# Tethered camera crawler for large sewers

**Who and why**
- Sewer contractors must film every joint in pipes too small or too foul to walk through.
- We are a young company. The first ten crawlers must be with contractors within six months; after that we expect 60 a year.

**What it is**
- A four-wheeled crawler on a tether, with its own lamps and a camera that can be raised, panned and rotated.

**In the pipe**
- Lens on the centre line of any round pipe from DN 600 to DN 900; full lift travel within 15 s.
- View at least 100° to each side of straight ahead, and right round the wall without unwinding; one turn within 15 s.
- At least 20 m/min, and 150 N of steady pull for the tether.
- Clears debris 60 mm high.
- The operator sees behind when reversing. Street locators (512 Hz) must find it.
- If the supply is cut, it stops and holds.

**Handling**
- At most 28 kg without tether, for two people.
- Lowered by rope and lands on its wheels; a jerk may put 1,000 N on one attachment.
- A stuck crawler is towed back with 1,000 N.
- Hands and knocks put 500 N on the camera's front. It also carries a 0.2 kg clip-on laser.
- The camera head can be exchanged without opening the sealed body.

**Environment**
- Sewage and grit; IP68, 10 m of water.

**Must connect to**
- Our reel: 150 V DC, 300 m of tether with two 0.75 mm² supply cores, an earth, one data pair and one video pair.
- Rated supply at the crawler 120 V, at most 360 W.
- Keyed tether plug, M30 x 1.5, which may be pulled with 4.4 kN.

**Money**
- Parts and assembly at most €15,000 each.
- At most €5,000 for tooling before the first ten are sold.

---

## Wheels in a round pipe

The pipe sets the layout. I start from a bought 250 x 77 foam tyre, which can't puncture and needs no tool. With a body 100 mm high centred on the axles, and a 4 mm bottom cover, 71 mm stays free underneath. A 200 mm wheel would leave 46.

At a track of 375 the tyres' shoulders touch the wall about 217 mm from the middle. The pipe's centre then lies √(300² − 217²) + 5 = 212 mm above the tyres' lowest plane in DN 600, and 399 mm in DN 900. So the lens has to travel 187 mm.

## One motor for each side

Four wheel motors are the obvious answer. But a facing pair, each 128 mm long, takes 256 of the 298 mm between the tyres. That leaves 21 on each side, and two wheel bearings and a seal alone need 31. Four brakes and drivers also cost money, and a wheel that spins wastes its motor.

I use two 75 W gear motors lying lengthwise. Each turns a pinion shaft through mitre gears. The 18-tooth pinion meshes with the rear axle's 30-tooth gear directly and with the front one through four idlers. That makes one mesh and five meshes, so both wheels turn the same way, and the wheel that grips gets the whole torque. A chain would need a tensioner inside a sealed chamber.

The motor's 8 N m at 54 rpm becomes 13.3 N m at 32.4 rpm, say 12 N m after losses. Two sides pull 2 x 12 / 0.125 = 192 N, at 25 m/min. If one wheel takes a side's 20 N m peak, its teeth carry 20 / 0.030 = 667 N. On 8 mm of module 2 that is about 134 MPa at the pinion's roots, easy for case-hardened 16MnCr5. As the reduction follows the mitres, they see only 0.6 of the wheel torque.

Each axle is stainless steel, hardened under the seal, in two 6004 bearings, with a lip seal outside them.

## Holding the head up

A telescopic mast would have to hide 187 mm of stroke in the 141 mm between the body's underside and the lowered lens, with sliding seals in grit. Arms need only turning joints. I take two outer arms of 296 mm and one rear arm, as a parallelogram that keeps the head level. From 3° to 60° they lift by 296 x (0.866 − 0.052) = 241 mm. The rear arm's pivots lie 86 mm behind the others and 32 above, so at 3° the linkage is still 23° from its dead point.

The head, about 6.1 kg, and the laser need 6.3 x 9.81 x 0.296 = 18 N m, and the arms 2.5 more. The 500 N knock decides the drive: it can put 500 x 0.296 = 148 N m on the lift shaft. A gear motor on that shaft would have to hold this or slip.

I use a Tr 14 x 3 screw, whose bronze nut swings a 33 mm lever. Its lead angle of 4.4° is well below the friction angle of about 8.8°, so it locks itself. At the top the lever's arm is 26.4 mm, and the knock puts 5.6 kN on the nut, about 13 MPa on the flanks still engaged there, while bronze yields only above 100. The 3 N m motor gives about 2 kN there, or 53 N m before bearing losses.

## Looking round the wall

Pan and tilt would turn the picture as the camera follows a joint. Rotation about the pipe's axis, with a pan axis ahead of it, keeps every joint square to the lens. A twelve-way slip ring makes the rotation endless.

A crossed roller bearing carries the fork. A side push of 500 N at the lens, 173 mm ahead of it, tilts it with 87 N m; it bears 8.36 kN x 21 mm = 176 N m.

Both axes use the same small gear motor, rated at 0.6 N m, behind a friction clutch set to slip at 0.5. That leaves 0.94 N m on rotate and 0.78 on pan. With its centre 30 mm ahead of the lens, the laser needs 0.2 x 9.81 x 0.081 = 0.16 N m, and I allow 0.2 for the camera's own imbalance. Magnets and Hall switches find the zero positions again after a slip.

Two large lamps and four small ones light the pipe. Twelve LEDs round the lens serve close views.

## Water, tether and leads

Ten metres of water press with 0.98 bar. I fill body and head with dry air at 1.3 bar over the atmosphere, so leaks go outward, and the lip seals go in from inside, where the fill presses them onto a lip. On the bottom cover this makes 123 x 407 mm² x 0.13 = 6.5 kN, or 360 N on each of 18 screws; ribs stiffen it.

The tether's supply cores have 14 ohms. At a 250 W working load they drop 29 V of the reel's 150, which leaves about 120. A bought 360 W converter makes 24 V and is screwed to the body for cooling. The main board hangs in the deck, and the head has its own board. Between them an eight-pole cable lies in the rear arm's channel, with sealed sockets at both ends. The locating beacon plugs in outside the hull, because metal would screen it. A rear camera sits beside the tether socket. Above the socket a towing eye, milled from stainless steel, stands upright, so that a second rope there can raise the tail. An M8 eye bolt bears 140 kg in line but much less across, and the hole for an M10 would leave only 0.5 mm of the 22 mm wall.

## Cut from solid

The tooling limit rules out a cast body: its pattern or die could use up the money alone, and the first users will ask for changes. So body, deck, arms and carrier are milled from 6061 and anodised, wheels and lamps are turned, and the head's thin plates are laser-cut. Milling lets me bore each side's gear seats in one set-up, but every pocket must be open to a cutter. The guard between mitre gears and looms carries no load, so it is printed in PETG.

Assembly starts with the guard, pinion shafts and motors, then both sides with their axles. The deck is built upside down with board and screw jack, plugged while it stands on edge, and closed. The head is built separately and hung on the rear arm; the outer arms follow, and the wheels come last. For service, both drive motors leave through the bottom on one bulkhead. Four pivot screws and one plug free the head.

## Against the brief

**Pipe range:** met; the level lens stands 191 to 432 mm high. **Lift time:** met; 31.1 mm of nut travel at 3 mm/s takes 10.4 s. **View:** met, 120° each way, endless rotation, a turn in 12.6 s. **Speed:** met, 25 m/min. **Pull:** the motors give 192 N, but 150 N needs a grip of 0.48 under the tyres. Slime may not give it, so this is to be tested. **Debris:** met, 71 mm.

**Mass:** missed. My estimate adds up to 32.1 kg against 28, over half of it in the chassis. That is the price of milled walls and steel gear trains. So before release at least 4.1 kg must come out of the body, deck, side plates and wheels, and out of the gear trains and the head too, as the body's walls are already down to 3 mm in places. How thin the other walls can go under the fill pressure and the knocks has to be worked out, and the model doesn't have this saving yet. At 28 kg the 150 N pull will need a grip of 0.55.

**Water:** to be tested, by immersing every unit. **Grit:** a greased labyrinth guards each axle seal; how fast the lips wear is to be tested. **Supply:** met at the working load of 250 W, and the converter accepts 66 to 160 V. If wheels, lift and lamps peak together, they take (2 x 5.2 + 1.4 + 1) x 24 = 307 W. Brakes, camera and converter losses can bring that past 360, so the controller must cap the motors' total current; the draw at peaks is then to be tested. **Tether plug:** the socket has the M30 x 1.5 thread, a key, six contacts and an earth; key and contact layout must still be matched to your plug. **Tether pull:** met for a straight pull; 4.4 kN on four M5 is 77 MPa, and even A4-50 screws bear 210. A slanted pull has to be worked out. **Towing:** met for a pull back, up or at any slant between. The eye's hole is 18 mm from the wall, and its foot tilts about an edge 16 mm from the two M5, so at the worst slant 1,000 N pulls on them with 1.0 x √(1 + (18 / 16)²) = 1.5 kN. Of their 9.4 kN, 7.9 are left, which hold 7.9 x 0.15 = 1.2 kN by friction. A pull to the side is to be tested. **Lowering jerk:** met for an upright pull; two M5 tightened to 4.7 kN each hold 2 x 4.7 x 0.15 = 1.4 kN by friction under one eye. With the tail raised the rope pulls this eye at a slant, which is to be tested. **Landing on its wheels:** to be tested; I expect the hooks to bear 45 mm above the centre of gravity. **Knock on the camera:** the rotate bearing and the lift screw bear it; the arms and their joints are to be tested. **Laser:** to be tested; its weight is well within what both clutches pass, but the drag of the seals is not known. **Supply cut:** brakes on wheels and lift close without current; holding on a slope is to be tested. **Head exchange:** met. **Rear view:** met. **Beacon:** range to be tested. **First ten in six months, then 60 a year:** not shown; no part waits for a die, but delivery times and machine hours must be planned.

**Cost and tooling:** not costed; a priced parts list must be held against the €15,000, and a list of fixtures against the €5,000, before release. Two drive motors, one type of head motor, bought tyres and machining without dies serve them.

Three weak spots remain. Hanging level, the crawler is about 800 mm long from lens to tether guard, too long for a smaller manhole. Someone who tilts it by hand could fall into the open shaft, so a second rope at the towing eye raises the tail; how the crawler hangs on two ropes is to be tested. The clutch torque depends on friction and must be set on each unit. As the clutch screw seats on the hub, that takes clutch plates of graded thickness, which aren't in the model yet. And the wheel drivers may run some 40 K above the hull, which needs a test.

design.py (build123d, millimetres) builds the pieces and their assembly, and ends with product, the parts list, where each made piece names the folder of its shop programs. Its other words: bodies: what moves as one, the first standing still; joins: how the copies of a body hold; joints: a tree, each at 0 in the pose drawn; loops: pins that close a linkage; couples: gears, screws, belts and cables; rolls: how it runs on the floor; cables: drawn only; order: each copy with the way it comes from, and how far; show: about six seconds of the product at work; along: threaded on before the wire is fixed; yearly: how many are made in a year; spec: the ratings, loads, sizes and flows of such a product; drives: what moves each axis; tools: tool points with their payload. Part 1 of 5:

FILE: design.py
"""Tethered pipe inspection crawler: four driven wheels, a parallelogram lift, a pan-and-rotate camera and six lamps.

It drives toward -y; +x is its left side.
"""

import math
from functools import cache
from typing import NamedTuple

from build123d import *


UP, DOWN, LEFT, RIGHT, BACK, FORE = (0, 0, 1), (0, 0, -1), (1, 0, 0), (-1, 0, 0), (0, 1, 0), (0, -1, 0)
BOTH = (1, -1)
STANDING, HANGING = (Align.CENTER, Align.CENTER, Align.MIN), (Align.CENTER, Align.CENTER, Align.MAX)

# ---------------------------------------------------------------- shop standards

PITCH = {2: 0.4, 2.5: 0.45, 3: 0.5, 4: 0.7, 5: 0.8, 6: 1, 8: 1.25, 10: 1.5}
CLEARANCE = {2: 2.4, 2.5: 2.9, 3: 3.4, 4: 4.5, 5: 5.5, 6: 6.6, 8: 9}
CAP_HEAD = {2: 3.8, 2.5: 4.5, 3: 5.5, 4: 7, 5: 8.5, 6: 10, 8: 13}
HEX_KEY = {2: 1.5, 2.5: 2, 3: 2.5, 4: 3, 5: 4, 6: 5, 8: 6}
COUNTERBORE = {2.5: 5.5, 3: 6.5, 4: 8, 5: 10, 6: 11}
SUNK_HEAD = 2.24  # of the thread, ISO 10642
DRILL_POINT = 140
LEAD_IN = 0.4
EDGE_BREAK = 0.25  # square edges that a hand meets are broken on the mill, or tumbled
SEAL_LEAD = 30  # the cone that leads an O-ring into its bore
KEY_GRIP = 0.02  # keyseats are P9
SEAL_GROOVE = {2: (2.7, 1.5), 1.5: (2.1, 1.15)}  # cord: width and depth, a quarter squeezed
BLEND = 9.6  # fillets at the foot of the nose's hollows
SHEET = 3.04
BOARD = 1.6


class Bore(NamedTuple):
    """A round hole. Its mouth, or the seat of its screw's head, lies on z = 0; it runs down -z."""

    kind: str  # drilled, tapped, reamed, bored (a seat with a flat floor) or milled (a plain recess)
    d: float
    depth: float
    through: bool = False
    pitch: float = 0
    head: float = 0  # countersink or counterbore
    sunk: bool = False
    above: float = 0  # how far the head's recess runs on above the seat
    funnel: float = 0  # the mouth of an O-ring's lead-in

    @property
    def core(self):
        return round({"tapped": self.d - self.pitch, "reamed": self.d - (0.2 if self.d < 13 else 0.5)}.get(self.kind, self.d), 1 if self.d > 3 else 2)

    @property
    def core_depth(self):
        return self.depth + (0 if self.through else {"tapped": 2 * self.pitch, "reamed": 0.8}.get(self.kind, 0))


def tapped(d, depth, pitch=None, through=False):
    return Bore("tapped", d, depth, through, pitch or PITCH[d])


def drilled(d, depth, through=True):
    return Bore("drilled", d, depth, through)


def countersunk(m, depth):
    return Bore("drilled", CLEARANCE[m], depth, True, head=SUNK_HEAD * m, sunk=True)


def counterbored(m, depth, above):
    return Bore("drilled", CLEARANCE[m], depth, True, head=COUNTERBORE[m], above=above)


def bore_shape(b):
    r, core = b.d / 2, b.core / 2
    if b.head:
        mouth = [(0, b.above), (b.head / 2, b.above)] * bool(b.above) or [(0, 0)]
        mouth += [(b.head / 2, 0), (r, r - b.head / 2 if b.sunk else 0)]
    elif b.funnel:
        mouth = [(0, 0), (b.funnel / 2, 0), (r, (r - b.funnel / 2) / math.tan(math.radians(SEAL_LEAD)))]
    elif b.kind in ("reamed", "bored"):
        mouth = [(0, 0), (r + LEAD_IN, 0), (r, -LEAD_IN)]
    else:
        mouth = [(0, b.above), (r, b.above)]
    if b.through or b.kind in ("bored", "milled"):
        foot = [(r, -b.depth), (0, -b.depth)]
    else:
        foot = [(r, -b.depth), (core, -b.depth)] * (core < r) + [(core, -b.core_depth), (0, -b.core_depth - core / math.tan(math.radians(DRILL_POINT / 2)))]
    return Solid.revolve(Face(Wire.make_polygon([(x, 0, z) for x, z in mouth + foot])), 360, Axis.Z)


def at(point, way=UP, x_dir=None):
    """The place whose z axis points along way."""
    return Location(Plane(point, x_dir or (LEFT if abs(way[0]) < 0.9 else BACK), way))


def cut_holes(table):
    """Cuts a table of (bore, the way its mouth faces, places) out of the piece that is being built."""
    for bore, way, places in table:
        add([at(p, way) * bore_shape(bore) for p in places], mode=Mode.SUBTRACT)


def outline(points):
    """A polygon; a third number rounds that corner."""
    corners, turns = [Vector(p[:2]) for p in points], []
    for k, p in enumerate(points):
        back, on = [(corners[(k + s) % len(points)] - corners[k]).normalized() for s in (-1, 1)]
        reach = p[2] / math.tan(math.radians(back.get_angle(on)) / 2) if len(p) > 2 else 0
        turns.append((corners[k] + back * reach, corners[k] + on * reach, -back))
    with BuildSketch() as flat:
        with BuildLine():
            for (start, end, heading), following in zip(turns, turns[1:] + turns[:1]):
                if start != end:
                    TangentArc(start, end, tangent=heading)
                Line(end, following[0])
        make_face()
    face = flat.sketch.face()
    return Sketch([face if face.normal_at().Z > 0 else -face])


def mirrored(half):
    """The corners of one side, then those of the other side of the first axis."""
    return half + [(p[0], -p[1], *p[2:]) for p in reversed(half) if p[1]]


def section(points):
    """A turned piece's half section, from (radius, z) corners."""
    return Plane.XZ * outline(points)


def panel(x0, x1, y0, y1, r):
    with BuildSketch() as flat:
        with Locations(((x0 + x1) / 2, (y0 + y1) / 2)):
            if 2 * r >= min(x1 - x0, y1 - y0) - 1e-6:
                SlotOverall(max(x1 - x0, y1 - y0), 2 * r, rotation=90 * (y1 - y0 > x1 - x0))
            else:
                RectangleRounded(x1 - x0, y1 - y0, r)
    return flat.sketch


def grown(shape, by):
    x0, x1, y0, y1, r = shape
    return x0 - by, x1 + by, y0 - by, y1 + by, r + by


def groove(path, cord):
    """The face groove of an O-ring along a rounded rectangle, or round a radius."""
    half = SEAL_GROOVE[cord][0] / 2
    with BuildSketch() as flat:
        if isinstance(path, tuple):
            add(panel(*grown(path, half)))
            add(panel(*grown(path, -half)), mode=Mode.SUBTRACT)
        else:
            Circle(path + half)
            Circle(path - half, mode=Mode.SUBTRACT)
    return flat.sketch


def ring_groove(radius, z, floor, width=2):
    """The corners, with z rising, of a groove round a turned piece."""
    return [(radius, z - width / 2), (floor, z - width / 2), (floor, z + width / 2), (radius, z + width / 2)]


def across(y):
    """The upright plane at y, seen from the front."""
    return Plane.XZ.offset(-y)


def polar(radius, count, start=0):
    return [(radius * math.cos(a := math.radians(start + 360 * k / count)), radius * math.sin(a)) for k in range(count)]


def gear_outline(module, teeth, backlash):
    """Involute teeth of 20 degrees; one tooth points along +x."""
    pitch = module * teeth / 2
    base, root, tip = pitch * math.cos(math.radians(20)), pitch - 1.25 * module, pitch + module
    involute = lambda r: math.tan(a := math.acos(min(base / r, 1))) - a
    half = lambda r: (math.pi * module / 2 - backlash) / (2 * pitch) + involute(pitch) - involute(r)
    start = max(base, root)
    radii = [start + (tip - start) * (k / 4) ** 1.5 for k in range(5)]
    point = lambda r, a: Vector(r * math.cos(a), r * math.sin(a))
    edges, step = [], 2 * math.pi / teeth
    for k in range(teeth):
        a = k * step
        for side in BOTH:
            edges.append(Edge.make_spline([point(r, a + side * half(r)) for r in radii]))
            if root < start:
                edges.append(Edge.make_line(point(root, a + side * half(start)), point(start, a + side * half(start))))
        edges.append(Edge.make_three_point_arc(point(tip, a - half(tip)), point(tip, a), point(tip, a + half(tip))))
        edges.append(Edge.make_three_point_arc(point(root, a + half(start)), point(root, a + step / 2), point(root, a + step - half(start))))
    face = Face(Wire(edges))
    return face if face.normal_at().Z > 0 else -face


def cut_keyseat(radius, z, length, width, depth):
    """A round-ended keyseat on the +x side of a shaft."""
    with BuildSketch(Plane.YZ.offset(radius - depth)) as flat:
        with Locations((0, z)):
            SlotOverall(length, width - KEY_GRIP, rotation=90)
    extrude(flat.sketch, amount=depth + 1, mode=Mode.SUBTRACT)


def cut_keyway(width, reach, z0, z1):
    """A broached keyway on the +x side of a bore."""
    with Locations((0, 0, z0)):
        Box(reach, width, z1 - z0, align=(Align.MIN, Align.CENTER, Align.MIN), mode=Mode.SUBTRACT)


# ---------------------------------------------------------------- main sizes

TYRE_D, TYRE_W, BEAD_D = 250, 77, 102
AXLE_Z = TYRE_D / 2
MODULE, TEETH, DRIVE_TEETH, GEAR_W, RIM_OF_GEAR, BACKLASH = 2, 30, 18, 12, (2, 10), 0.12  # side gear trains
WHEELBASE = MODULE * (5 * TEETH + DRIVE_TEETH)
STATIONS = [*[MODULE * TEETH * k - WHEELBASE / 2 for k in range(5)], (WHEELBASE - MODULE * (TEETH + DRIVE_TEETH)) / 2, WHEELBASE / 2]  # front axle, idlers, pinion shaft, rear axle
AXLE_YS, IDLER_YS, DRIVE_Y = (STATIONS[0], STATIONS[6]), STATIONS[1:5], STATIONS[5]
TRACK = 375
BODY_X, BODY_FRONT, BODY_REAR, BODY_HALF = 80, -222, 246, 50
BODY_BOTTOM, BODY_TOP = AXLE_Z - BODY_HALF, AXLE_Z + BODY_HALF
ARM, LIFT_ANGLE, LIFT_LOW, LIFT_HIGH = 296, 48, 3, 60
LIFT_Y, LIFT_Z = 120, 196  # the outer arms' shaft
LINK_Y, LINK_Z = 206, 228  # the rear arm's foot
REACH, RISE = ARM * math.cos(math.radians(LIFT_ANGLE)), ARM * math.sin(math.radians(LIFT_ANGLE))
STUD_Y, STUD_Z = -78, 20  # the outer arms' upper pivot, in the head's frame, whose y axis is the rotate axis
LUG_Y, LUG_Z = STUD_Y + LINK_Y - LIFT_Y, STUD_Z + LINK_Z - LIFT_Z
HEAD = Pos(0, LIFT_Y - REACH - STUD_Y, LIFT_Z + RISE - STUD_Z)
PAN_Y, PAN_ANGLE, PAN_SWING = -255, 14, 120

# ---------------------------------------------------------------- body

NOSE_BEVEL, NOSE_BLEND, TAIL_R, SEAM, LIP_R = 18, 16, 6, 2, 4
SIDE_VIEW = mirrored([(BODY_FRONT, BODY_HALF - NOSE_BEVEL, NOSE_BLEND), (BODY_FRONT + NOSE_BEVEL, BODY_HALF, NOSE_BLEND), (BODY_REAR, BODY_HALF, TAIL_R)])
TROUGH_R, TROUGH_Z, TROUGH_END = 64, 196, -80
RECESS_X, RECESS_Y, RECESS_Z, RECESS_R = 64, -182, 95, 28
BAY, BAY_TOP = (-58, 58, -70, 224, 10), 158  # motor bay
FORE_BAY, FORE_BAY_TOP = (*BAY[:2], -176, -50, 10), 128
WINGS, WING_TOP = [(x - 10, x + 10, *FORE_BAY[2:]) for x in (BAY[0] + 10, BAY[1] - 10)], 140  # beside the cradle
HATCH = (-50, 50, -66, 158, 10)
LOFT, LOFT_TOP = (*HATCH[:2], HATCH[3] - 30, *BAY[3:]), 163  # the rear of the bay is higher
CHAMBER_R, CHAMBER_DEEP, GREASE_ROOM = 33.5, 14, 26  # gear chambers, with room for grease behind the rear gear
CHAMBER = (STATIONS[0] - CHAMBER_R, STATIONS[6] + GREASE_ROOM + CHAMBER_R, -CHAMBER_R, CHAMBER_R, CHAMBER_R)
FLOOR_X = BODY_X - CHAMBER_DEEP
RELIEF_DEEP, RELIEF_SIDES, PIN_BOSS_R, PINION_PAD = 5, (-31, 31, 10), 10, 17  # bosses stand round the idler pins, and a pad round the pinion's bearing
FLOOR_RELIEFS = [(AXLE_YS[0] - 15, DRIVE_Y - PINION_PAD, *RELIEF_SIDES), (DRIVE_Y + PINION_PAD, AXLE_YS[1] + GREASE_ROOM + 15, *RELIEF_SIDES)]
PLATE_RELIEFS = [(AXLE_YS[0] + 36, *FLOOR_RELIEFS[0][1:])]
END_FLOAT = 0.3  # of each pair of ball bearings, whose outer rings slide in H7 seats
PLATE_T, PLATE_EDGE = 8, 2
SIDE_SCREW_Z = 42
SIDE_SCREWS = [(y, s * SIDE_SCREW_Z) for y in range(-189, 190, 63) if y for s in BOTH] + [(BODY_FRONT + 9, 0), (BODY_REAR - 9, 0)]
HOIST_Y, HOIST_SPREAD = -15, 24  # with the lift down the centre of gravity lies here, between the lowering eyes
HOIST_SCREWS = [(HOIST_Y + a * HOIST_SPREAD, b * SIDE_SCREW_Z) for a in BOTH for b in BOTH]
COVER, COVER_T = (-77, 77, -194, 242, 14), 4
COVER_SEAL = (BAY[0] - 3.5, BAY[1] + 3.5, FORE_BAY[2] - 3.5, BAY[3] + 3.5, 13.5)
COVER_SCREWS = [(s * 70, y) for y in range(-158, 221, 63) for s in BOTH] + [(s * 26, y) for y in (-187, 235) for s in BOTH]
DECK_SCREWS = [(s * 58, y) for y in (-68, -12, 44, 100, 160) for s in BOTH]
CHEEK_SCREW_X, CHEEK_SCREW_Y = 57, 19
PIN_D, PIN_L, PIN_DEEP = 10, 24, 6
INNER_BEARING, OUTER_BEARING, MITRE_BEARING, PINION_BEARING_DEEP = (12, 28, 8), (12, 24, 6), (25, 37, 7), 6.5  # 6001, 6901, 6805
MOTOR_X, BULKHEAD_Y, BULKHEAD_T = 27, 80, 8
BULKHEAD_DOWELS, BULKHEAD_SCREWS = [[(s * 54, y) for s in BOTH] for y in (105, 92.5)]  # up into the bay's roof: both motors come out through the bottom
SOCKET_AT, EYE_AT, VALVE_AT, REAR_CAMERA_AT, BEACON_AT = [(x, BODY_REAR, z) for x, z in ((0, 110), (0, 152), (38, 135), (-38, 135), (40, 98))]
SOCKET_D, SOCKET_SCREWS = 24, [(a * 15.5, b * 15.5) for a in BOTH for b in BOTH]
EYE_SPREAD = 13  # the towing eye's screws, on each side of its ring
CONVERTER_AT, CONVERTER_HOLES = (30, 188, LOFT_TOP), [(a * 13, b * 23.6) for a in BOTH for b in BOTH]
RESISTOR_AT, RESISTOR_HOLES = (-30, 188, LOFT_TOP), [(s * 10.7, s * 19.8) for s in BOTH]
EARTH_AT = (0, 176, LOFT_TOP)  # its seat is masked from the anodising
GUARD_SCREWS = [(s * 54, y) for s in BOTH for y in (115, 137)]
ROOF_HOLES = [
    (tapped(3, 7), DOWN, [(o[0] + x, o[1] - y, LOFT_TOP) for o, holes in ((CONVERTER_AT, CONVERTER_HOLES), (RESISTOR_AT, RESISTOR_HOLES)) for x, y in holes]),
    (tapped(4, 8.5), DOWN, [(x, y, BAY_TOP) for x, y in BULKHEAD_SCREWS]),
    (tapped(3, 8.5), DOWN, [(x, y, BAY_TOP) for x, y in GUARD_SCREWS]),
    (tapped(4, 8), DOWN, [EARTH_AT]),
    (Bore("reamed", 3.98, 7.5), DOWN, [(x, y, BAY_TOP) for x, y in BULKHEAD_DOWELS]),
]
TAIL_HOLES = [
    (Bore("reamed", SOCKET_D, BODY_REAR - BAY[3], True, head=SOCKET_D + 2, sunk=True), BACK, [SOCKET_AT]),
    (tapped(5, 14), BACK, [(x, BODY_REAR, SOCKET_AT[2] + z) for x, z in SOCKET_SCREWS]),
    (tapped(16, BODY_REAR - BAY[3], 1.5, True), BACK, [REAR_CAMERA_AT, BEACON_AT]),
    (tapped(10, BODY_REAR - BAY[3], 1, True), BACK, [VALVE_AT]),
    (tapped(5, 12), BACK, [(s * EYE_SPREAD, *EYE_AT[1:]) for s in BOTH]),
]
BODY_HOLES = [
    (tapped(4, 8), DOWN, [(x, y, BODY_BOTTOM) for x, y in COVER_SCREWS]),
    (tapped(4, 11.5), UP, [(x, y, BODY_TOP) for x, y in DECK_SCREWS]),
    (tapped(6, 12), UP, [(a * CHEEK_SCREW_X, LINK_Y + b * CHEEK_SCREW_Y, BODY_TOP) for a in BOTH for b in BOTH]),
    (tapped(16, BODY_TOP - LOFT_TOP, 1.5, True), UP, [(0, LINK_Y, BODY_TOP)]),
    *[row for s in BOTH for row in (
        (tapped(4, 9.5), (s, 0, 0), [(s * BODY_X, y, AXLE_Z + z) for y, z in SIDE_SCREWS]),
        (tapped(5, 14), (s, 0, 0), [(s * BODY_X, y, AXLE_Z + z) for y, z in HOIST_SCREWS]),
        (Bore("bored", PIN_D, PIN_DEEP), (s, 0, 0), [(s * FLOOR_X, y, AXLE_Z) for y in IDLER_YS]),
        (Bore("milled", 24, FLOOR_X - BAY[1], True), (s, 0, 0), [(s * FLOOR_X, DRIVE_Y, AXLE_Z)]),
        (Bore("bored", INNER_BEARING[1] + 0.01, PINION_BEARING_DEEP + END_FLOAT), (s, 0, 0), [(s * FLOOR_X, DRIVE_Y, AXLE_Z)]),
    )],
]


def relief(shape):
    with BuildSketch() as flat:
        add(panel(*shape))
        with Locations(*[(y, 0) for y in IDLER_YS]):
            Circle(PIN_BOSS_R, mode=Mode.SUBTRACT)
    return flat.sketch


def make_body():
    with BuildPart() as recess:
        extrude(Plane.XY.offset(RECESS_Z) * panel(-RECESS_X, RECESS_X, RECESS_Y - 100, RECESS_Y, RECESS_R), amount=100)
        fillet(recess.edges().group_by(Axis.Z)[0], BLEND)
    with BuildPart() as body:
        extrude(Plane.YZ.shift_origin((0, 0, AXLE_Z)) * outline(SIDE_VIEW), amount=BODY_X, both=True)
        chamfer(body.faces().filter_by(Axis.X).edges(), SEAM)
        # the cradle takes the lowered head, and the recess before it the lowest pair of lamps
        cradle = outline([(0, RECESS_Y - 18), (TROUGH_R, RECESS_Y - 18), (TROUGH_R, TROUGH_END, BLEND), (0, TROUGH_END)])
        revolve(Plane.XY.offset(TROUGH_Z) * cradle, Axis((0, 0, TROUGH_Z), BACK), mode=Mode.SUBTRACT)
        add(recess.part, mode=Mode.SUBTRACT)
        lip = body.edges().filter_by(Axis.Y, reverse=True).filter_by_position(Axis.Y, BODY_FRONT, RECESS_Y + 1)
        fillet(lip.filter_by(lambda edge: abs(math.hypot(edge.center().X, edge.center().Z - TROUGH_Z) - TROUGH_R) < 0.01), LIP_R)
        for room, top in ((BAY, BAY_TOP), (LOFT, LOFT_TOP), (FORE_BAY, FORE_BAY_TOP), *[(wing, WING_TOP) for wing in WINGS], (HATCH, BODY_TOP)):
            extrude(Plane.XY.offset(top) * panel(*room), amount=BODY_BOTTOM - top, mode=Mode.SUBTRACT)
        for s in BOTH:
            floor = Plane((s * FLOOR_X, 0, AXLE_Z), BACK, (s, 0, 0))
            extrude(floor * panel(*CHAMBER), amount=CHAMBER_DEEP, mode=Mode.SUBTRACT)
            for shape in FLOOR_RELIEFS:
                extrude(floor * relief(shape), amount=-RELIEF_DEEP, mode=Mode.SUBTRACT)
        cut_holes(BODY_HOLES + ROOF_HOLES + TAIL_HOLES)
    return body.part


# The side plate and all that sits on an axle share one frame: z runs outward from the body's side, x along the robot.
SPIGOT_D, SPIGOT_L, HOUSING_SEAL_R = 48, 3, 33.5
HOUSING_SCREWS = polar(29.2, 6, 30)
SIDE_SEAL = grown(CHAMBER, 3.3)
SIDE_PLATE_HOLES = [
    (Bore("milled", 36, PLATE_T, True), UP, [(y, 0, PLATE_T) for y in AXLE_YS]),
    (Bore("bored", SPIGOT_D, SPIGOT_L + END_FLOAT), UP, [(y, 0, PLATE_T) for y in AXLE_YS]),
    (countersunk(4, PLATE_T), UP, [(y, z, PLATE_T) for y, z in SIDE_SCREWS]),
    (countersunk(5, PLATE_T), UP, [(y, z, PLATE_T) for y, z in HOIST_SCREWS]),
    (countersunk(4, PLATE_T), DOWN, [(y + a, b, 0) for y in AXLE_YS for a, b in HOUSING_SCREWS]),
    (Bore("bored", PIN_D, PIN_L - PIN_DEEP - CHAMBER_DEEP + 0.2), DOWN, [(y, 0, 0) for y in IDLER_YS]),
    (Bore("milled", 19, 6), DOWN, [(DRIVE_Y, 0, 0)]),
    (Bore("bored", OUTER_BEARING[1] + 0.02, 5.5), DOWN, [(DRIVE_Y, 0, 0)]),  # slides over the pinion's outer bearing, so that the plate lifts off
]


def make_side_plate():
    with BuildPart() as plate:
        extrude(outline(SIDE_VIEW), amount=PLATE_T)
        chamfer(plate.edges().group_by(Axis.Z)[-1], PLATE_EDGE)
        extrude(groove(SIDE_SEAL, 2), amount=SEAL_GROOVE[2][1], mode=Mode.SUBTRACT)
        for shape in PLATE_RELIEFS:
            extrude(relief(shape), amount=RELIEF_DEEP, mode=Mode.SUBTRACT)
        for y in AXLE_YS:
            extrude(Pos(y, 0, PLATE_T) * groove(HOUSING_SEAL_R, 1.5), amount=-SEAL_GROOVE[1.5][1], mode=Mode.SUBTRACT)
        cut_holes(SIDE_PLATE_HOLES)
    return plate.part


# A lowering eye is screwed through each side plate into the body
HOIST_T, HOIST_RISE, HOIST_BORE, HOIST_R, HOIST_FOOT_R = 4.76, 21, 20, 17, 7
HOIST_HOLES = [(drilled(CLEARANCE[5], HOIST_T), UP, [(s * HOIST_SPREAD, 0, HOIST_T) for s in BOTH])]


def make_lowering_eye():
    lean = math.atan2(HOIST_RISE, HOIST_SPREAD) + math.asin((HOIST_R - HOIST_FOOT_R) / math.hypot(HOIST_RISE, HOIST_SPREAD))  # the flanks touch ring and foot
    flank = [(x + r * math.sin(lean), y + r * math.cos(lean)) for x, y, r in ((HOIST_SPREAD, 0, HOIST_FOOT_R), (0, HOIST_RISE, HOIST_R))]
    with BuildPart() as eye:
        with BuildSketch():
            SlotCenterToCenter(2 * HOIST_SPREAD, 2 * HOIST_FOOT_R)
            Polygon(*flank, *[(-x, y) for x, y in reversed(flank)], align=None)
            with Locations((0, HOIST_RISE)):
                Circle(HOIST_R)
                Circle(HOIST_BORE / 2, mode=Mode.SUBTRACT)
        extrude(amount=HOIST_T)
        cut_holes(HOIST_HOLES)
    return eye.part


# The towing eye stands upright, as a second rope there raises the tail in a manhole; z runs rearward from the body's tail
EYE_T, EYE_FOOT_T, EYE_R, EYE_RISE = 8, 6, 16, 18
EYE_HOLES = [
    (drilled(HOIST_BORE, EYE_T), LEFT, [(EYE_T / 2, 0, EYE_RISE)]),
    (drilled(CLEARANCE[5], EYE_FOOT_T), UP, [(s * EYE_SPREAD, 0, EYE_FOOT_T) for s in BOTH]),
]


def make_towing_eye():
    end = EYE_RISE + EYE_R
    with BuildPart() as eye:
        extrude(Plane.YZ * outline([(-EYE_R, 0), (EYE_R, 0), (EYE_R, end, EYE_R - 1), (-EYE_R, end, EYE_R - 1)]), amount=EYE_T / 2, both=True)
        extrude(panel(-EYE_SPREAD - HOIST_FOOT_R, EYE_SPREAD + HOIST_FOOT_R, -HOIST_FOOT_R, HOIST_FOOT_R, HOIST_FOOT_R), amount=EYE_FOOT_T)
        cut_holes(EYE_HOLES)
    return eye.part


COVER_EDGE, COVER_WELL, COVER_WELL_DEEP = 1.5, grown(COVER_SEAL, -4), 1.3
RIB_YS, RIB_X, RIB_W, RIB_H = [y for _, y in COVER_SCREWS[:12:2]], 54, 4, 10  # from screw to screw, against the fill pressure
COVER_WELLS = [(*COVER_WELL[:2], a + RIB_W / 2, b - RIB_W / 2, 9.6) for a, b in zip(RIB_YS, RIB_YS[1:] + [COVER_WELL[3] + RIB_W / 2])]
COVER_HOLES = [(countersunk(4, COVER_T), DOWN, [(x, y, -COVER_T) for x, y in COVER_SCREWS])]


def make_bottom_cover():
    with BuildPart() as cover:
        extrude(panel(*COVER), amount=-COVER_T)
        chamfer(cover.edges().group_by(Axis.Z)[0], COVER_EDGE)
        extrude(groove(COVER_SEAL, 2), amount=-SEAL_GROOVE[2][1], mode=Mode.SUBTRACT)
        for y in RIB_YS:
            extrude(panel(-RIB_X, RIB_X, y - RIB_W / 2, y + RIB_W / 2, RIB_W / 2), amount=RIB_H)
        for well in COVER_WELLS:
            extrude(panel(*well), amount=-COVER_WELL_DEEP, mode=Mode.SUBTRACT)
        cut_holes(COVER_HOLES)
    return cover.part


# ---------------------------------------------------------------- wheel drives

GEAR_Z = -13  # the gears' inner face
GEAR_SEAT_D, AXLE_KEY, AXLE_KEY_DEEP = 17, 5, 3
KEYWAY_REACH, KEYWAY_CORNER = GEAR_SEAT_D / 2 + 2.4, 0.5  # the hardened gear's keyway has round corners
AXLE_BEARINGS, HOUSING_END = (PLATE_T - SPIGOT_L, 33), 58  # the nose shrouds the thrust ring and ends 1 before the wheel hub: a labyrinth packed with grease keeps grit from the seal
AXLE_SEAL_Z, SEAL_W, AXLE_LIP_R = 46, 7, 11.5  # the seal goes in from the bearings' side, and the fill presses it onto a lip
HUB_SEAT_Z, AXLE_END, THRUST_R, THRUST_T, WHEEL_WASHER_T = 59, 79, 15, 3, 4
AXLE_SHOULDER = HUB_SEAT_Z - THRUST_T
GEAR_KEY, WHEEL_KEY = (GEAR_Z + GEAR_W / 2, 10), (HUB_SEAT_Z + 10, 16)  # middle and length
CLIP_Z = GEAR_Z - 1.1
AXLE_SEAT_R, AXLE_LAND_R, AXLE_NOSE_R = 10.005, 9.95, GEAR_SEAT_D / 2 - 0.01  # the seal's land, 20 h11, lets the bearing pass untouched
AXLE_LAND_Z = AXLE_BEARINGS[1] + 12
AXLE_SECTION = [(0, -16), (8, -16), (AXLE_NOSE_R, -15.5), (AXLE_NOSE_R, CLIP_Z - 0.2), (8.1, CLIP_Z - 0.2), (8.1, GEAR_Z), (AXLE_NOSE_R, GEAR_Z), (AXLE_NOSE_R, GEAR_Z + GEAR_W), (9.6, GEAR_Z + GEAR_W),
                (AXLE_SEAT_R, -0.5), (AXLE_SEAT_R, AXLE_BEARINGS[0] + 12), (11.8, AXLE_BEARINGS[0] + 12), (11.8, AXLE_BEARINGS[1]), (AXLE_SEAT_R, AXLE_BEARINGS[1]), (AXLE_SEAT_R, AXLE_LAND_Z),
                (AXLE_LAND_R, AXLE_LAND_Z + 0.5), (AXLE_LAND_R, AXLE_SHOULDER - 1), (9.6, AXLE_SHOULDER), (AXLE_NOSE_R, AXLE_SHOULDER), (AXLE_NOSE_R, AXLE_END - 0.5), (8, AXLE_END), (0, AXLE_END)]
AXLE_HOLES = [(tapped(8, 19), UP, [(0, 0, AXLE_END)]), (drilled(8, 64, False), DOWN, [(0, 0, AXLE_SECTION[0][1])])]


def make_axle():
    with BuildPart() as axle:
        revolve(section(AXLE_SECTION), Axis.Z)
        for z, length in (GEAR_KEY, WHEEL_KEY):
            cut_keyseat(GEAR_SEAT_D / 2, z, length, AXLE_KEY, AXLE_KEY_DEEP)
        cut_holes(AXLE_HOLES)
    return axle.part


THRUST_RING_SECTION = [(GEAR_SEAT_D / 2 + 0.05, 0), (THRUST_R - 0.3, 0), (THRUST_R, 0.3), (THRUST_R, THRUST_T - 0.3), (THRUST_R - 0.3, THRUST_T), (GEAR_SEAT_D / 2 + 0.05, THRUST_T)]


def make_wheel_thrust_ring():
    """Hardened: it spreads the wheel screw's 15 kN from the axle's narrow shoulder over the hub, at 35 MPa."""
    with BuildPart() as ring:
        revolve(section(THRUST_RING_SECTION), Axis.Z)
    return ring.part


HOUSING_SECTION = [(21.4, AXLE_BEARINGS[0]), (23.5, AXLE_BEARINGS[0]), (SPIGOT_D / 2 - 0.02, AXLE_BEARINGS[0] + 0.5), (SPIGOT_D / 2 - 0.02, PLATE_T), (36, PLATE_T), (36, 13), (32.5, 21), (25, 24),
                   (25, HOUSING_END - 9), (21, HOUSING_END), (THRUST_R + 0.5, HOUSING_END), (THRUST_R + 0.5, AXLE_SHOULDER - 1), (AXLE_LIP_R, AXLE_SHOULDER - 1), (AXLE_LIP_R, AXLE_SEAL_Z + SEAL_W),
                   (17.5, AXLE_SEAL_Z + SEAL_W), (17.5, AXLE_SEAL_Z), (18, AXLE_LAND_Z), (21.005, AXLE_LAND_Z), (21.005, AXLE_BEARINGS[0] + 0.6)]
HOUSING_HOLES = [(tapped(4, 9.5), DOWN, [(x, y, PLATE_T) for x, y in HOUSING_SCREWS])]


def make_axle_housing():
    with BuildPart() as housing:
        revolve(section(HOUSING_SECTION), Axis.Z)
        cut_holes(HOUSING_HOLES)
    return housing.part


GEAR_TIP, DRIVE_TIP = [MODULE * (teeth / 2 + 1) for teeth in (TEETH, DRIVE_TEETH)]
IDLER_BOSS, IDLER_HUB_R = 0.8, 8.7


def gear_windows(d):
    """Six holes through the web, 3.5 inside the roots."""
    return [(drilled(d, RIM_OF_GEAR[1] - RIM_OF_GEAR[0]), UP, [(x, y, RIM_OF_GEAR[1]) for x, y in polar(24 - d / 2, 6, 30)])]


def gear_web(hub, z=0, tip=GEAR_TIP):
    near, far = [z + side for side in RIM_OF_GEAR]
    return [(hub, near, 1), (tip, near), (tip, far), (hub, far, 1)]


AXLE_GEAR_HOLES, IDLER_HOLES = gear_windows(9.5), gear_windows(14)
AXLE_GEAR_SECTION = [(9, 0), (13, 0), *gear_web(13), (13, GEAR_W), (9, GEAR_W), (GEAR_SEAT_D / 2, GEAR_W - 0.5), (GEAR_SEAT_D / 2, 0.5)]
IDLER_SECTION = [(6.4, -IDLER_BOSS), (IDLER_HUB_R, -IDLER_BOSS), *gear_web(IDLER_HUB_R), (IDLER_HUB_R, GEAR_W + IDLER_BOSS), (6.4, GEAR_W + IDLER_BOSS), (6, GEAR_W + 0.4), (6, -0.4)]
MITRE_BACK, MITRE_LONG, MITRE_TEETH, MITRE_KEY = 30, 16, 20, 4  # back face to apex; length of the bore
MITRE_Z = MOTOR_X + MITRE_BACK - BODY_X
PINION_BEARINGS = (-CHAMBER_DEEP - PINION_BEARING_DEEP, -0.5)
PINION_SHOULDER = PINION_BEARINGS[0] + INNER_BEARING[2]
PINION_KEY = (MITRE_Z - MITRE_LONG / 2, 12)
PINION_SEATS = (5.99, 6.004)  # radii under the mitre gear and the bearings
PINION_SHAFT_SECTION = [(0, MITRE_Z - MITRE_LONG), (5.5, MITRE_Z - MITRE_LONG), (PINION_SEATS[0], MITRE_Z - MITRE_LONG + 0.5), (PINION_SEATS[0], PINION_BEARINGS[0] - 0.5), (PINION_SEATS[1], PINION_BEARINGS[0]),
                        (PINION_SEATS[1], PINION_SHOULDER), (7.7, PINION_SHOULDER), *gear_web(7.7, GEAR_Z, DRIVE_TIP), (7.7, PINION_BEARINGS[1]), (PINION_SEATS[1], PINION_BEARINGS[1]),
                        (PINION_SEATS[1], 4.8), (5.5, 5.3), (0, 5.3)]


def gear_core(blank, module, teeth):
    """The half section of a gear's blank, cut back to the root circle: the teeth are added round it."""
    root = module * (teeth / 2 - 1.25) - 0.2
    return section([(min(r, root), *rest) for r, *rest in blank])


def add_teeth(module, teeth, backlash, z0, z1):
    rim = Face(gear_outline(module, teeth, backlash).outer_wire(), [Wire.make_circle(module * (teeth / 2 - 1.25) - 0.4)])
    add(Solid.extrude(Pos(0, 0, z0) * rim, (0, 0, z1 - z0)))


def make_axle_gear():
    with BuildPart() as gear:
        revolve(gear_core(AXLE_GEAR_SECTION, MODULE, TEETH), Axis.Z)
        extrude(panel(0, KEYWAY_REACH, -AXLE_KEY / 2, AXLE_KEY / 2, KEYWAY_CORNER), amount=GEAR_W, mode=Mode.SUBTRACT)
        cut_holes(AXLE_GEAR_HOLES)
        add_teeth(MODULE, TEETH, BACKLASH, *RIM_OF_GEAR)
    return gear.part


def make_idler_gear():
    with BuildPart() as gear:
        revolve(gear_core(IDLER_SECTION, MODULE, TEETH), Axis.Z)
        cut_holes(IDLER_HOLES)
        add_teeth(MODULE, TEETH, BACKLASH, *RIM_OF_GEAR)
    return gear.part


def make_pinion_shaft():
    with BuildPart() as shaft:
        revolve(gear_core(PINION_SHAFT_SECTION, MODULE, DRIVE_TEETH), Axis.Z)
        cut_keyseat(6, *PINION_KEY, MITRE_KEY, 2.5)
        add_teeth(MODULE, DRIVE_TEETH, BACKLASH, *[GEAR_Z + z for z in RIM_OF_GEAR])
    return shaft.part


PIN_FOOT_R, PIN_JOURNAL_R, IDLER_BUSH_BORE = 5.01, 4.985, 10.02  # a wrapped bush, ISO 3547, closes to between 9.99 and 10.06 in its seat
IDLER_PIN_SECTION = [(0, 0), (4.6, 0), (PIN_FOOT_R, 0.6), (PIN_FOOT_R, PIN_DEEP - 0.5), (PIN_JOURNAL_R, PIN_DEEP), (PIN_JOURNAL_R, PIN_L - 0.6), (4.6, PIN_L), (0, PIN_L)]


def make_idler_pin():
    with BuildPart() as pin:
        revolve(section(IDLER_PIN_SECTION), Axis.Z)
    return pin.part


DRIVE_MOTOR_SCREWS = polar(20, 4, 45)
BULKHEAD_X, BULKHEAD_BOTTOM, BULKHEAD_NOTCH = BAY[1] - 0.05, 95, (-36, 36, 146.5, BODY_TOP, 7)
FOOT_X, FOOT_L, FOOT_T = 47, 29, 9
MITRE_PLATE, MITRE_PLATE_T = (-49, 49, BULKHEAD_BOTTOM, BULKHEAD_NOTCH[2], 22), 8
MITRE_PLATE_SCREWS, MITRE_PLATE_DOWELS = [(0, AXLE_Z + s * 15) for s in BOTH], [(s * MOTOR_X, 100.5) for s in BOTH]
BULKHEAD_HOLES = [
    (Bore("bored", 26.1, BULKHEAD_T, True), BACK, [(s * MOTOR_X, BULKHEAD_T, AXLE_Z) for s in BOTH]),
    (countersunk(5, BULKHEAD_T), BACK, [(s * MOTOR_X + x, BULKHEAD_T, AXLE_Z + z) for s in BOTH for x, z in DRIVE_MOTOR_SCREWS]),
    (tapped(4, BULKHEAD_T, through=True), BACK, [(x, BULKHEAD_T, z) for x, z in MITRE_PLATE_SCREWS]),
    (Bore("reamed", 3.98, BULKHEAD_T, True), BACK, [(x, BULKHEAD_T, z) for x, z in MITRE_PLATE_DOWELS]),
    (drilled(CLEARANCE[4], FOOT_T), UP, [(x, y - BULKHEAD_Y, BAY_TOP) for x, y in BULKHEAD_SCREWS]),
    (Bore("reamed", 4.03, FOOT_T, True), UP, [(x, y - BULKHEAD_Y, BAY_TOP) for x, y in BULKHEAD_DOWELS]),
]
MITRE_PLATE_HOLES = [
    (Bore("milled", 34, MITRE_PLATE_T, True), BACK, [(s * MOTOR_X, MITRE_PLATE_T, AXLE_Z) for s in BOTH]),
    (Bore("bored", MITRE_BEARING[1] - 0.02, MITRE_BEARING[2]), BACK, [(s * MOTOR_X, MITRE_PLATE_T, AXLE_Z) for s in BOTH]),
    (drilled(CLEARANCE[4], MITRE_PLATE_T), BACK, [(x, MITRE_PLATE_T, z) for x, z in MITRE_PLATE_SCREWS]),
    (Bore("reamed", 4.03, MITRE_PLATE_T, True), BACK, [(x, MITRE_PLATE_T, z) for x, z in MITRE_PLATE_DOWELS]),
]


def make_motor_bulkhead():
    with BuildPart() as bulkhead:
        with BuildSketch(across(BULKHEAD_T)):
            add(panel(-BULKHEAD_X, BULKHEAD_X, BULKHEAD_BOTTOM, BAY_TOP, 1))
            add(panel(*BULKHEAD_NOTCH), mode=Mode.SUBTRACT)  # the lift's housing passes here
        extrude(amount=BULKHEAD_T)
        for s in BOTH:
            extrude(across(FOOT_L) * panel(*sorted((s * FOOT_X, s * BULKHEAD_X)), BAY_TOP - FOOT_T, BAY_TOP, 1), amount=FOOT_L)
        cut_holes(BULKHEAD_HOLES)
    return bulkhead.part


def make_mitre_plate():
    """Its bearings carry the motors' mitre gears and set their mounting distance; the motor shafts give torque only."""
    with BuildPart() as plate:
        extrude(across(MITRE_PLATE_T) * panel(*MITRE_PLATE), amount=MITRE_PLATE_T)
        cut_holes(MITRE_PLATE_HOLES)
    return plate.part


# The gear guard is a roof and a rear wall round the mitre gears: the looms lie behind it and over it.
GUARD_X, GUARD_T, GUARD_FRONT, GUARD_REAR, GUARD_TOP, GUARD_BEVEL = BAY[1] - 0.5, 2, 90, 146, 151, 4
GUARD_RAIL_X, GUARD_STEP, GUARD_RIB_X, GUARD_PLAY = 50.5, BULKHEAD_Y + FOOT_L + 1, 15, 1
GUARD_HOLES = [(drilled(CLEARANCE[3], BAY_TOP - GUARD_TOP + GUARD_T), UP, [(x, y, BAY_TOP) for x, y in GUARD_SCREWS])]


def make_gear_guard():
    wall, roof, foot, bevel = GUARD_REAR - GUARD_T, GUARD_TOP - GUARD_T, BODY_BOTTOM + 0.5, GUARD_BEVEL - GUARD_T / 2
    corner = [(GUARD_REAR, GUARD_TOP - GUARD_BEVEL), (GUARD_REAR - GUARD_BEVEL, GUARD_TOP)]
    side_view = [(wall, foot), (GUARD_REAR, foot), *corner, (GUARD_FRONT, GUARD_TOP), (GUARD_FRONT, roof), (wall - bevel, roof), (wall, roof - bevel)]
    rail, rib = [*corner, (GUARD_STEP, GUARD_TOP), (GUARD_STEP, BAY_TOP), (GUARD_REAR, BAY_TOP)], [(wall, foot), (wall, roof), (GUARD_STEP, roof)]
    with BuildPart() as guard:
        extrude(Plane.YZ * outline(side_view), amount=GUARD_X, both=True)
        for s in BOTH:
            extrude(Plane.YZ.offset(s * GUARD_RAIL_X) * outline(rail), amount=s * (GUARD_X - GUARD_RAIL_X))
            extrude(Plane.YZ.offset(s * GUARD_RIB_X) * outline(rib), amount=s * GUARD_T)
            extrude(Plane.XY.offset(roof) * panel(*sorted((s * (FOOT_X - GUARD_PLAY), s * BODY_X)), BULKHEAD_Y, GUARD_STEP, GUARD_PLAY), amount=GUARD_T, mode=Mode.SUBTRACT)  # round the bulkhead's foot
        with Locations((0, GUARD_FRONT, SCREW_Z - CASE_TOP - GUARD_PLAY)):
            Box(2 * (CASE_KEEL + GUARD_PLAY), GUARD_REAR - GUARD_FRONT, CASE_TOP, align=(Align.CENTER, Align.MIN, Align.MIN), mode=Mode.SUBTRACT)  # the lift housing's keel closes this gap
        cut_holes(GUARD_HOLES)
    return guard.part


# ---------------------------------------------------------------- wheels: z runs outward from the tyre's middle

WHEEL_Z = TRACK / 2 - BODY_X
RIM_R, RIM_HALF, RIM_INNER, DISH_R, WELL_R, BARREL_BORE, BARREL_END = 69, 32.5, 29, 49, 26, 48.5, 25
HUB_FACE, HUB_FLOOR, RIM_FLOOR = HUB_SEAT_Z - WHEEL_Z, -28, -23
RIM_SCREWS = polar(19.5, 4, 45)
HUB_SECTION = [(8.8, HUB_FACE), (31, HUB_FACE), (62, -RIM_HALF, 12), (RIM_R, -RIM_HALF, 2), (RIM_R, -RIM_INNER), (BEAD_D / 2, -RIM_INNER), (BEAD_D / 2, BARREL_END - 2), (50, BARREL_END),
               (BARREL_BORE + 0.5, BARREL_END), (BARREL_BORE, BARREL_END - 0.5), (BARREL_BORE, HUB_FLOOR), (GEAR_SEAT_D / 2, HUB_FLOOR), (GEAR_SEAT_D / 2, HUB_FACE + 0.3)]
HUB_HOLES = [(tapped(5, 9), UP, [(x, y, HUB_FLOOR) for x, y in RIM_SCREWS])]
HUB_RELIEF_R, HUB_RELIEFS = 24.5, [(47.5, -37), (43, -39.5), (38.5, -42)]  # ring pockets in the floor: outer radius and level
RIM_SECTION = [(13, HUB_FLOOR), (28, HUB_FLOOR), (28.5, HUB_FLOOR + 0.5), (28.5, 5), (41.5, 11.5), (BARREL_BORE - 0.03, 21), (BARREL_BORE - 0.03, BARREL_END + 0.2), (50, BARREL_END + 0.2), (BEAD_D / 2, BARREL_END + 2),
               (BEAD_D / 2, RIM_INNER), (RIM_R, RIM_INNER), (RIM_R, RIM_HALF, 2), (DISH_R, RIM_HALF, 8), (39.5, 14, 8), (WELL_R, 7, 2), (WELL_R, RIM_FLOOR), (13, RIM_FLOOR)]
RIM_HOLES = [(drilled(CLEARANCE[5], RIM_FLOOR - HUB_FLOOR), UP, [(x, y, RIM_FLOOR) for x, y in RIM_SCREWS])]
TREAD_PITCHES = 42  # four rows of square-cut knobs


def make_wheel_hub():
    with BuildPart() as hub:
        revolve(section(HUB_SECTION), Axis.Z)
        for radius, floor in HUB_RELIEFS:
            with BuildSketch(Plane.XY.offset(floor)):
                Circle(radius)
                Circle(HUB_RELIEF_R, mode=Mode.SUBTRACT)
            extrude(amount=HUB_FLOOR - floor, mode=Mode.SUBTRACT)
        cut_keyway(AXLE_KEY, KEYWAY_REACH, HUB_FACE, HUB_FLOOR)
        cut_holes(HUB_HOLES)
    return hub.part


def make_rim():
    with BuildPart() as rim:
        revolve(section(RIM_SECTION), Axis.Z)
        cut_holes(RIM_HOLES)
    return rim.part


def make_tyre():
    r, half, bead = TYRE_D / 2, TYRE_W / 2, RIM_INNER + 1  # the bead is moulded 3% small, and the flanges pinch it
    carcass = mirrored([(0.97 * BEAD_D / 2, bead), (RIM_R + 0.3, bead), (RIM_R + 0.3, RIM_HALF - 1), (80, half, 25), (109, half, 24), (r - 6, 16, 40), (r - 4.5, 0)])
    rib = [(r - 9, 1.2), (r, 1.2), (r - 1, 14), (r - 10, 14)]
    lug = [(r - 10, 16.5), (r - 1.4, 16.5), (r - 5, 29, 12), (r - 15, half - 0.5), (r - 21, half - 2), (r - 21, 30)]
    step = 360 / TREAD_PITCHES
    with BuildPart() as tyre:
        revolve(section(carcass), Axis.Z)
        knobs = []
        for s in BOTH:
            for knob, shift, arc in ((rib, 0.25, 0.68), (lug, 0, 0.62)):
                block = Solid.revolve(section([(p[0], s * p[1], *p[2:]) for p in knob]).face(), arc * step, Axis.Z)
                knobs += [Rot(0, 0, (k + shift + 0.25 * s + 0.3) * step) * block for k in range(TREAD_PITCHES)]
        add(knobs, clean=False)
    return tyre.part


# ---------------------------------------------------------------- deck and lift drive

DECK_X, DECK_REAR, DECK_TOP, DECK_R = 65, 172, 225, 12
HORN_X, HORN_Y = 60, TROUGH_END - 12  # two horns carry the cradle's walls up the deck's front
DECK_PLAN = [(HORN_X, TROUGH_END, BLEND), (HORN_X, HORN_Y, 1), (DECK_X, HORN_Y, 3), (DECK_X, DECK_REAR, DECK_R)]
SHOULDER_X, SHOULDER_ANGLE, BROW = 44, 30, 7
SHOULDER_Z = DECK_TOP - (DECK_X - SHOULDER_X) * math.tan(math.radians(SHOULDER_ANGLE))
DECK_SEAL = grown(HATCH, 3.2)
DECK_SEAT, SCALLOP_R = 205, 10
JACK_SEAT, BOARD_SEAT, ROOF = 185, 208, 220  # levels inside
HOOD = (*HATCH[:3], 84, 10)
BOARD_Y, BOARD_SCREW_X = 8, 38
SINK_Y, SINK_W, PAD_L, PAD_T, PAD_GAP = -23, 14, 18, 1, 0.8  # a rib across the roof takes the wheel bridges' heat from the board's back, through two gap pads
WHEEL_BRIDGES, SINK_SCREWS = [[(x, SINK_Y - BOARD_Y) for x in xs] for xs in ((-22, 22), (-BOARD_SCREW_X, 0, BOARD_SCREW_X))]
BOARD_SCREWS = [(a * BOARD_SCREW_X, b * 60) for a in BOTH for b in BOTH] + SINK_SCREWS
SINK_FRONT, SINK_REAR, SINK_SEAT = SINK_Y - SINK_W / 2, SINK_Y + SINK_W / 2, 7
PAD_RECESSES = [(*sorted((s * SINK_SEAT / 2, s * (BOARD_SCREW_X - SINK_SEAT / 2))), SINK_FRONT - 8, SINK_REAR + 8, 7) for s in BOTH]
PIN_ROOM = [(-32, 32, HOOD[2], SINK_FRONT, 10), (-46, 46, -44, SINK_FRONT, 7)]  # over the board's soldered pins
HOOD_ROOF = [(-4, *PIN_ROOM[0][1:]), (-32, 32, SINK_REAR, HOOD[3], 10), (-46, 46, SINK_REAR, 60, 10), (-26, 26, 60, HATCH[3], 10)]  # it skirts the vent plug's pad
SHAFT_WAY, SHAFT_WAY_TOP = (*HATCH[:2], LIFT_Y - 20.5, LIFT_Y + 20.5, 7), 214
JACK_SCREWS, JACK_DOWELS = [[(s * 33, y) for s in BOTH for y in ys] for ys in ((94, 145), (153.5,))]
PLUG_AT, PLUG_PAD = (-18, -36, DECK_TOP - 3.5), 212
BUSH_D = 26  # the shaft passes its seat with the key in place
DECK_HOLES = [
    (counterbored(4, DECK_SEAT - BODY_TOP, DECK_TOP - DECK_SEAT), UP, [(x, y, DECK_SEAT) for x, y in DECK_SCREWS]),
    (Bore("milled", 16, 3.5), UP, [(*PLUG_AT[:2], DECK_TOP)]),
    (tapped(10, PLUG_AT[2] - PLUG_PAD, 1, True), UP, [PLUG_AT]),
    (tapped(5, 9.5), DOWN, [(x, y, JACK_SEAT) for x, y in JACK_SCREWS]),
    (Bore("reamed", 3.98, 6), DOWN, [(x, y, JACK_SEAT) for x, y in JACK_DOWELS]),
    (tapped(3, 8), DOWN, [(x, BOARD_Y + y, BOARD_SEAT) for x, y in BOARD_SCREWS]),
    *[(Bore("bored", BUSH_D, DECK_X - HATCH[1], True), (s, 0, 0), [(s * DECK_X, LIFT_Y, LIFT_Z)]) for s in BOTH],
    (Bore("milled", 7, 3, above=4), UP, [(0, TROUGH_END + BROW + 0.5, DECK_TOP - 2)]),  # a dimple in the brow
]

def make_deck():
    with BuildPart() as hollow:
        extrude(Plane.XY.offset(JACK_SEAT) * panel(*HATCH), amount=BODY_TOP - JACK_SEAT)
        for room, top in ((HOOD, BOARD_SEAT), *[(recess, BOARD_SEAT + PAD_GAP) for recess in PAD_RECESSES], *[(room, PLUG_PAD) for room in PIN_ROOM], *[(room, ROOF) for room in HOOD_ROOF], (SHAFT_WAY, SHAFT_WAY_TOP)):
            extrude(Plane.XY.offset(top) * panel(*room), amount=BODY_TOP - top)
    with BuildPart() as deck:
        extrude(Plane.XY.offset(BODY_TOP) * outline(DECK_PLAN + [(-x, *rest) for x, *rest in reversed(DECK_PLAN)]), amount=DECK_TOP - BODY_TOP)
        end_view = [(-DECK_X, BODY_TOP), (DECK_X, BODY_TOP), (DECK_X, SHOULDER_Z), (SHOULDER_X, DECK_TOP), (-SHOULDER_X, DECK_TOP), (-DECK_X, SHOULDER_Z)]
        extrude(across(DECK_REAR) * outline(end_view), amount=DECK_REAR - HORN_Y, mode=Mode.INTERSECT)
        brow = [(TROUGH_END, DECK_TOP - BROW), (TROUGH_END + BROW, DECK_TOP), (TROUGH_END, DECK_TOP)]
        extrude(Plane.YZ * outline(brow), amount=DECK_X, both=True, mode=Mode.SUBTRACT)
        for x, y in DECK_SCREWS[:2]:  # scallops over the front screws
            x0, x1 = sorted((x - math.copysign(SCALLOP_R, x), 2 * x))
            extrude(Plane.XY.offset(DECK_SEAT) * panel(x0, x1, y - 40, y + SCALLOP_R, SCALLOP_R), amount=DECK_TOP - DECK_SEAT, mode=Mode.SUBTRACT)
        add(hollow.part, mode=Mode.SUBTRACT)
        extrude(Plane.XY.offset(BODY_TOP) * groove(DECK_SEAL, 2), amount=SEAL_GROOVE[2][1], mode=Mode.SUBTRACT)
        cut_holes(DECK_HOLES)
    return deck.part


# The lift shaft's frame: z across the robot, y along the lever.
LEVER, LEVER_PLUMB, SCREW_DROP = 33, 23, 30  # the lever hangs plumb when the arms stand at LEVER_PLUMB
ARM_X, ARM_T, SQUARE = 70, 10, 12
JOURNAL_D, LIFT_SHAFT_END, SHAFT_SHOULDER = 17, ARM_X + ARM_T - 0.3, HATCH[1] - 0.1
GLAND_GROOVE = (58, 60.65, 6.9)  # from, to, floor radius
LIFT_KEY, SQUARE_OF_SHAFT = (0, 40), SQUARE - 0.1  # each arm is clamped to the shoulder, and the head's weight keeps it on one flank
POT_FLAT, POT_FLAT_END = 9, -26  # a flat from the right shoulder drives the potentiometer
LIFT_SHAFT_SECTION = mirrored([(0, LIFT_SHAFT_END), (8, LIFT_SHAFT_END), (8.48, LIFT_SHAFT_END - 1), (8.48, GLAND_GROOVE[1]), (GLAND_GROOVE[2], GLAND_GROOVE[1]), (GLAND_GROOVE[2], GLAND_GROOVE[0]),
                               (8.48, GLAND_GROOVE[0]), (8.48, SHAFT_SHOULDER), (9.6, SHAFT_SHOULDER), (9.99, SHAFT_SHOULDER - 0.6)])
LIFT_SHAFT_HOLES = [(tapped(6, 13), (0, 0, s), [(0, 0, s * LIFT_SHAFT_END)]) for s in BOTH]


def make_lift_shaft():
    with BuildPart() as shaft:
        revolve(section(LIFT_SHAFT_SECTION), Axis.Z)
        for s in BOTH:
            with BuildSketch(Plane.XY.offset(s * ARM_X)):
                Circle(JOURNAL_D)
                Rectangle(SQUARE_OF_SHAFT, SQUARE_OF_SHAFT, rotation=-LEVER_PLUMB, mode=Mode.SUBTRACT)
            extrude(amount=s * ARM_T, mode=Mode.SUBTRACT)
        cut_keyseat(10, *LIFT_KEY, 6, 3.5)
        with Locations((POT_FLAT, 0, POT_FLAT_END)):
            Box(2, JOURNAL_D, ARM_X, align=(Align.MIN, Align.CENTER, Align.MAX), mode=Mode.SUBTRACT)
        cut_holes(LIFT_SHAFT_HOLES)
    return shaft.part


BUSH_IN, BUSH_OUT, BUSH_R, BUSH_SEAL = HATCH[1] - DECK_X, ARM_X - DECK_X - 0.5, BUSH_D / 2 + 0.02, (-3, 11.85)  # the seal's level and floor
LIFT_BUSH_SECTION = [(9.1, BUSH_IN), (BUSH_D / 2 - 0.5, BUSH_IN), (BUSH_R, BUSH_IN + 1), *ring_groove(BUSH_R, *BUSH_SEAL), (BUSH_R, 0), (16, 0), (16, BUSH_OUT - 1), (15, BUSH_OUT), (8.9, BUSH_OUT),
                     (JOURNAL_D / 2 + 0.01, BUSH_OUT - 0.4), (JOURNAL_D / 2 + 0.01, BUSH_IN + 1.6)]


def make_lift_bush():
    with BuildPart() as bush:
        revolve(section(LIFT_BUSH_SECTION), Axis.Z)
    return bush.part


# The lift is a screw jack: the nut swings the forked lever by two blocks, which rise and fall in its slots.
NUT_L, NUT_W, NUT_H, BLOCK, BLOCK_T, BLOCK_PLAY = 26, 30, 24, 14, 6, 0.06
LEVER_HUB_R, LEVER_TIP_R, LEVER_GAP, LEVER_END, LEVER_CROTCH, LEVER_KEYWAY = 16, 8.5, NUT_W + 0.4, 22.2, 14.5, (6, 12.8)
LEVER_PIN_D, LEVER_PIN_L = 8, 12
LEVER_HOLES = [
    (Bore("bored", 20, 2 * LEVER_END, True), UP, [(0, 0, LEVER_END)]),
    (Bore("reamed", LEVER_PIN_D - 0.02, 2 * LEVER_END, True), UP, [(0, LEVER, LEVER_END)]),
    (tapped(4, 6, through=True), BACK, [(0, LEVER_CROTCH, 0)]),
]
BLOCK_HOLES = [(Bore("reamed", LEVER_PIN_D + 0.03, BLOCK_T, True), UP, [(0, 0, BLOCK_T)])]
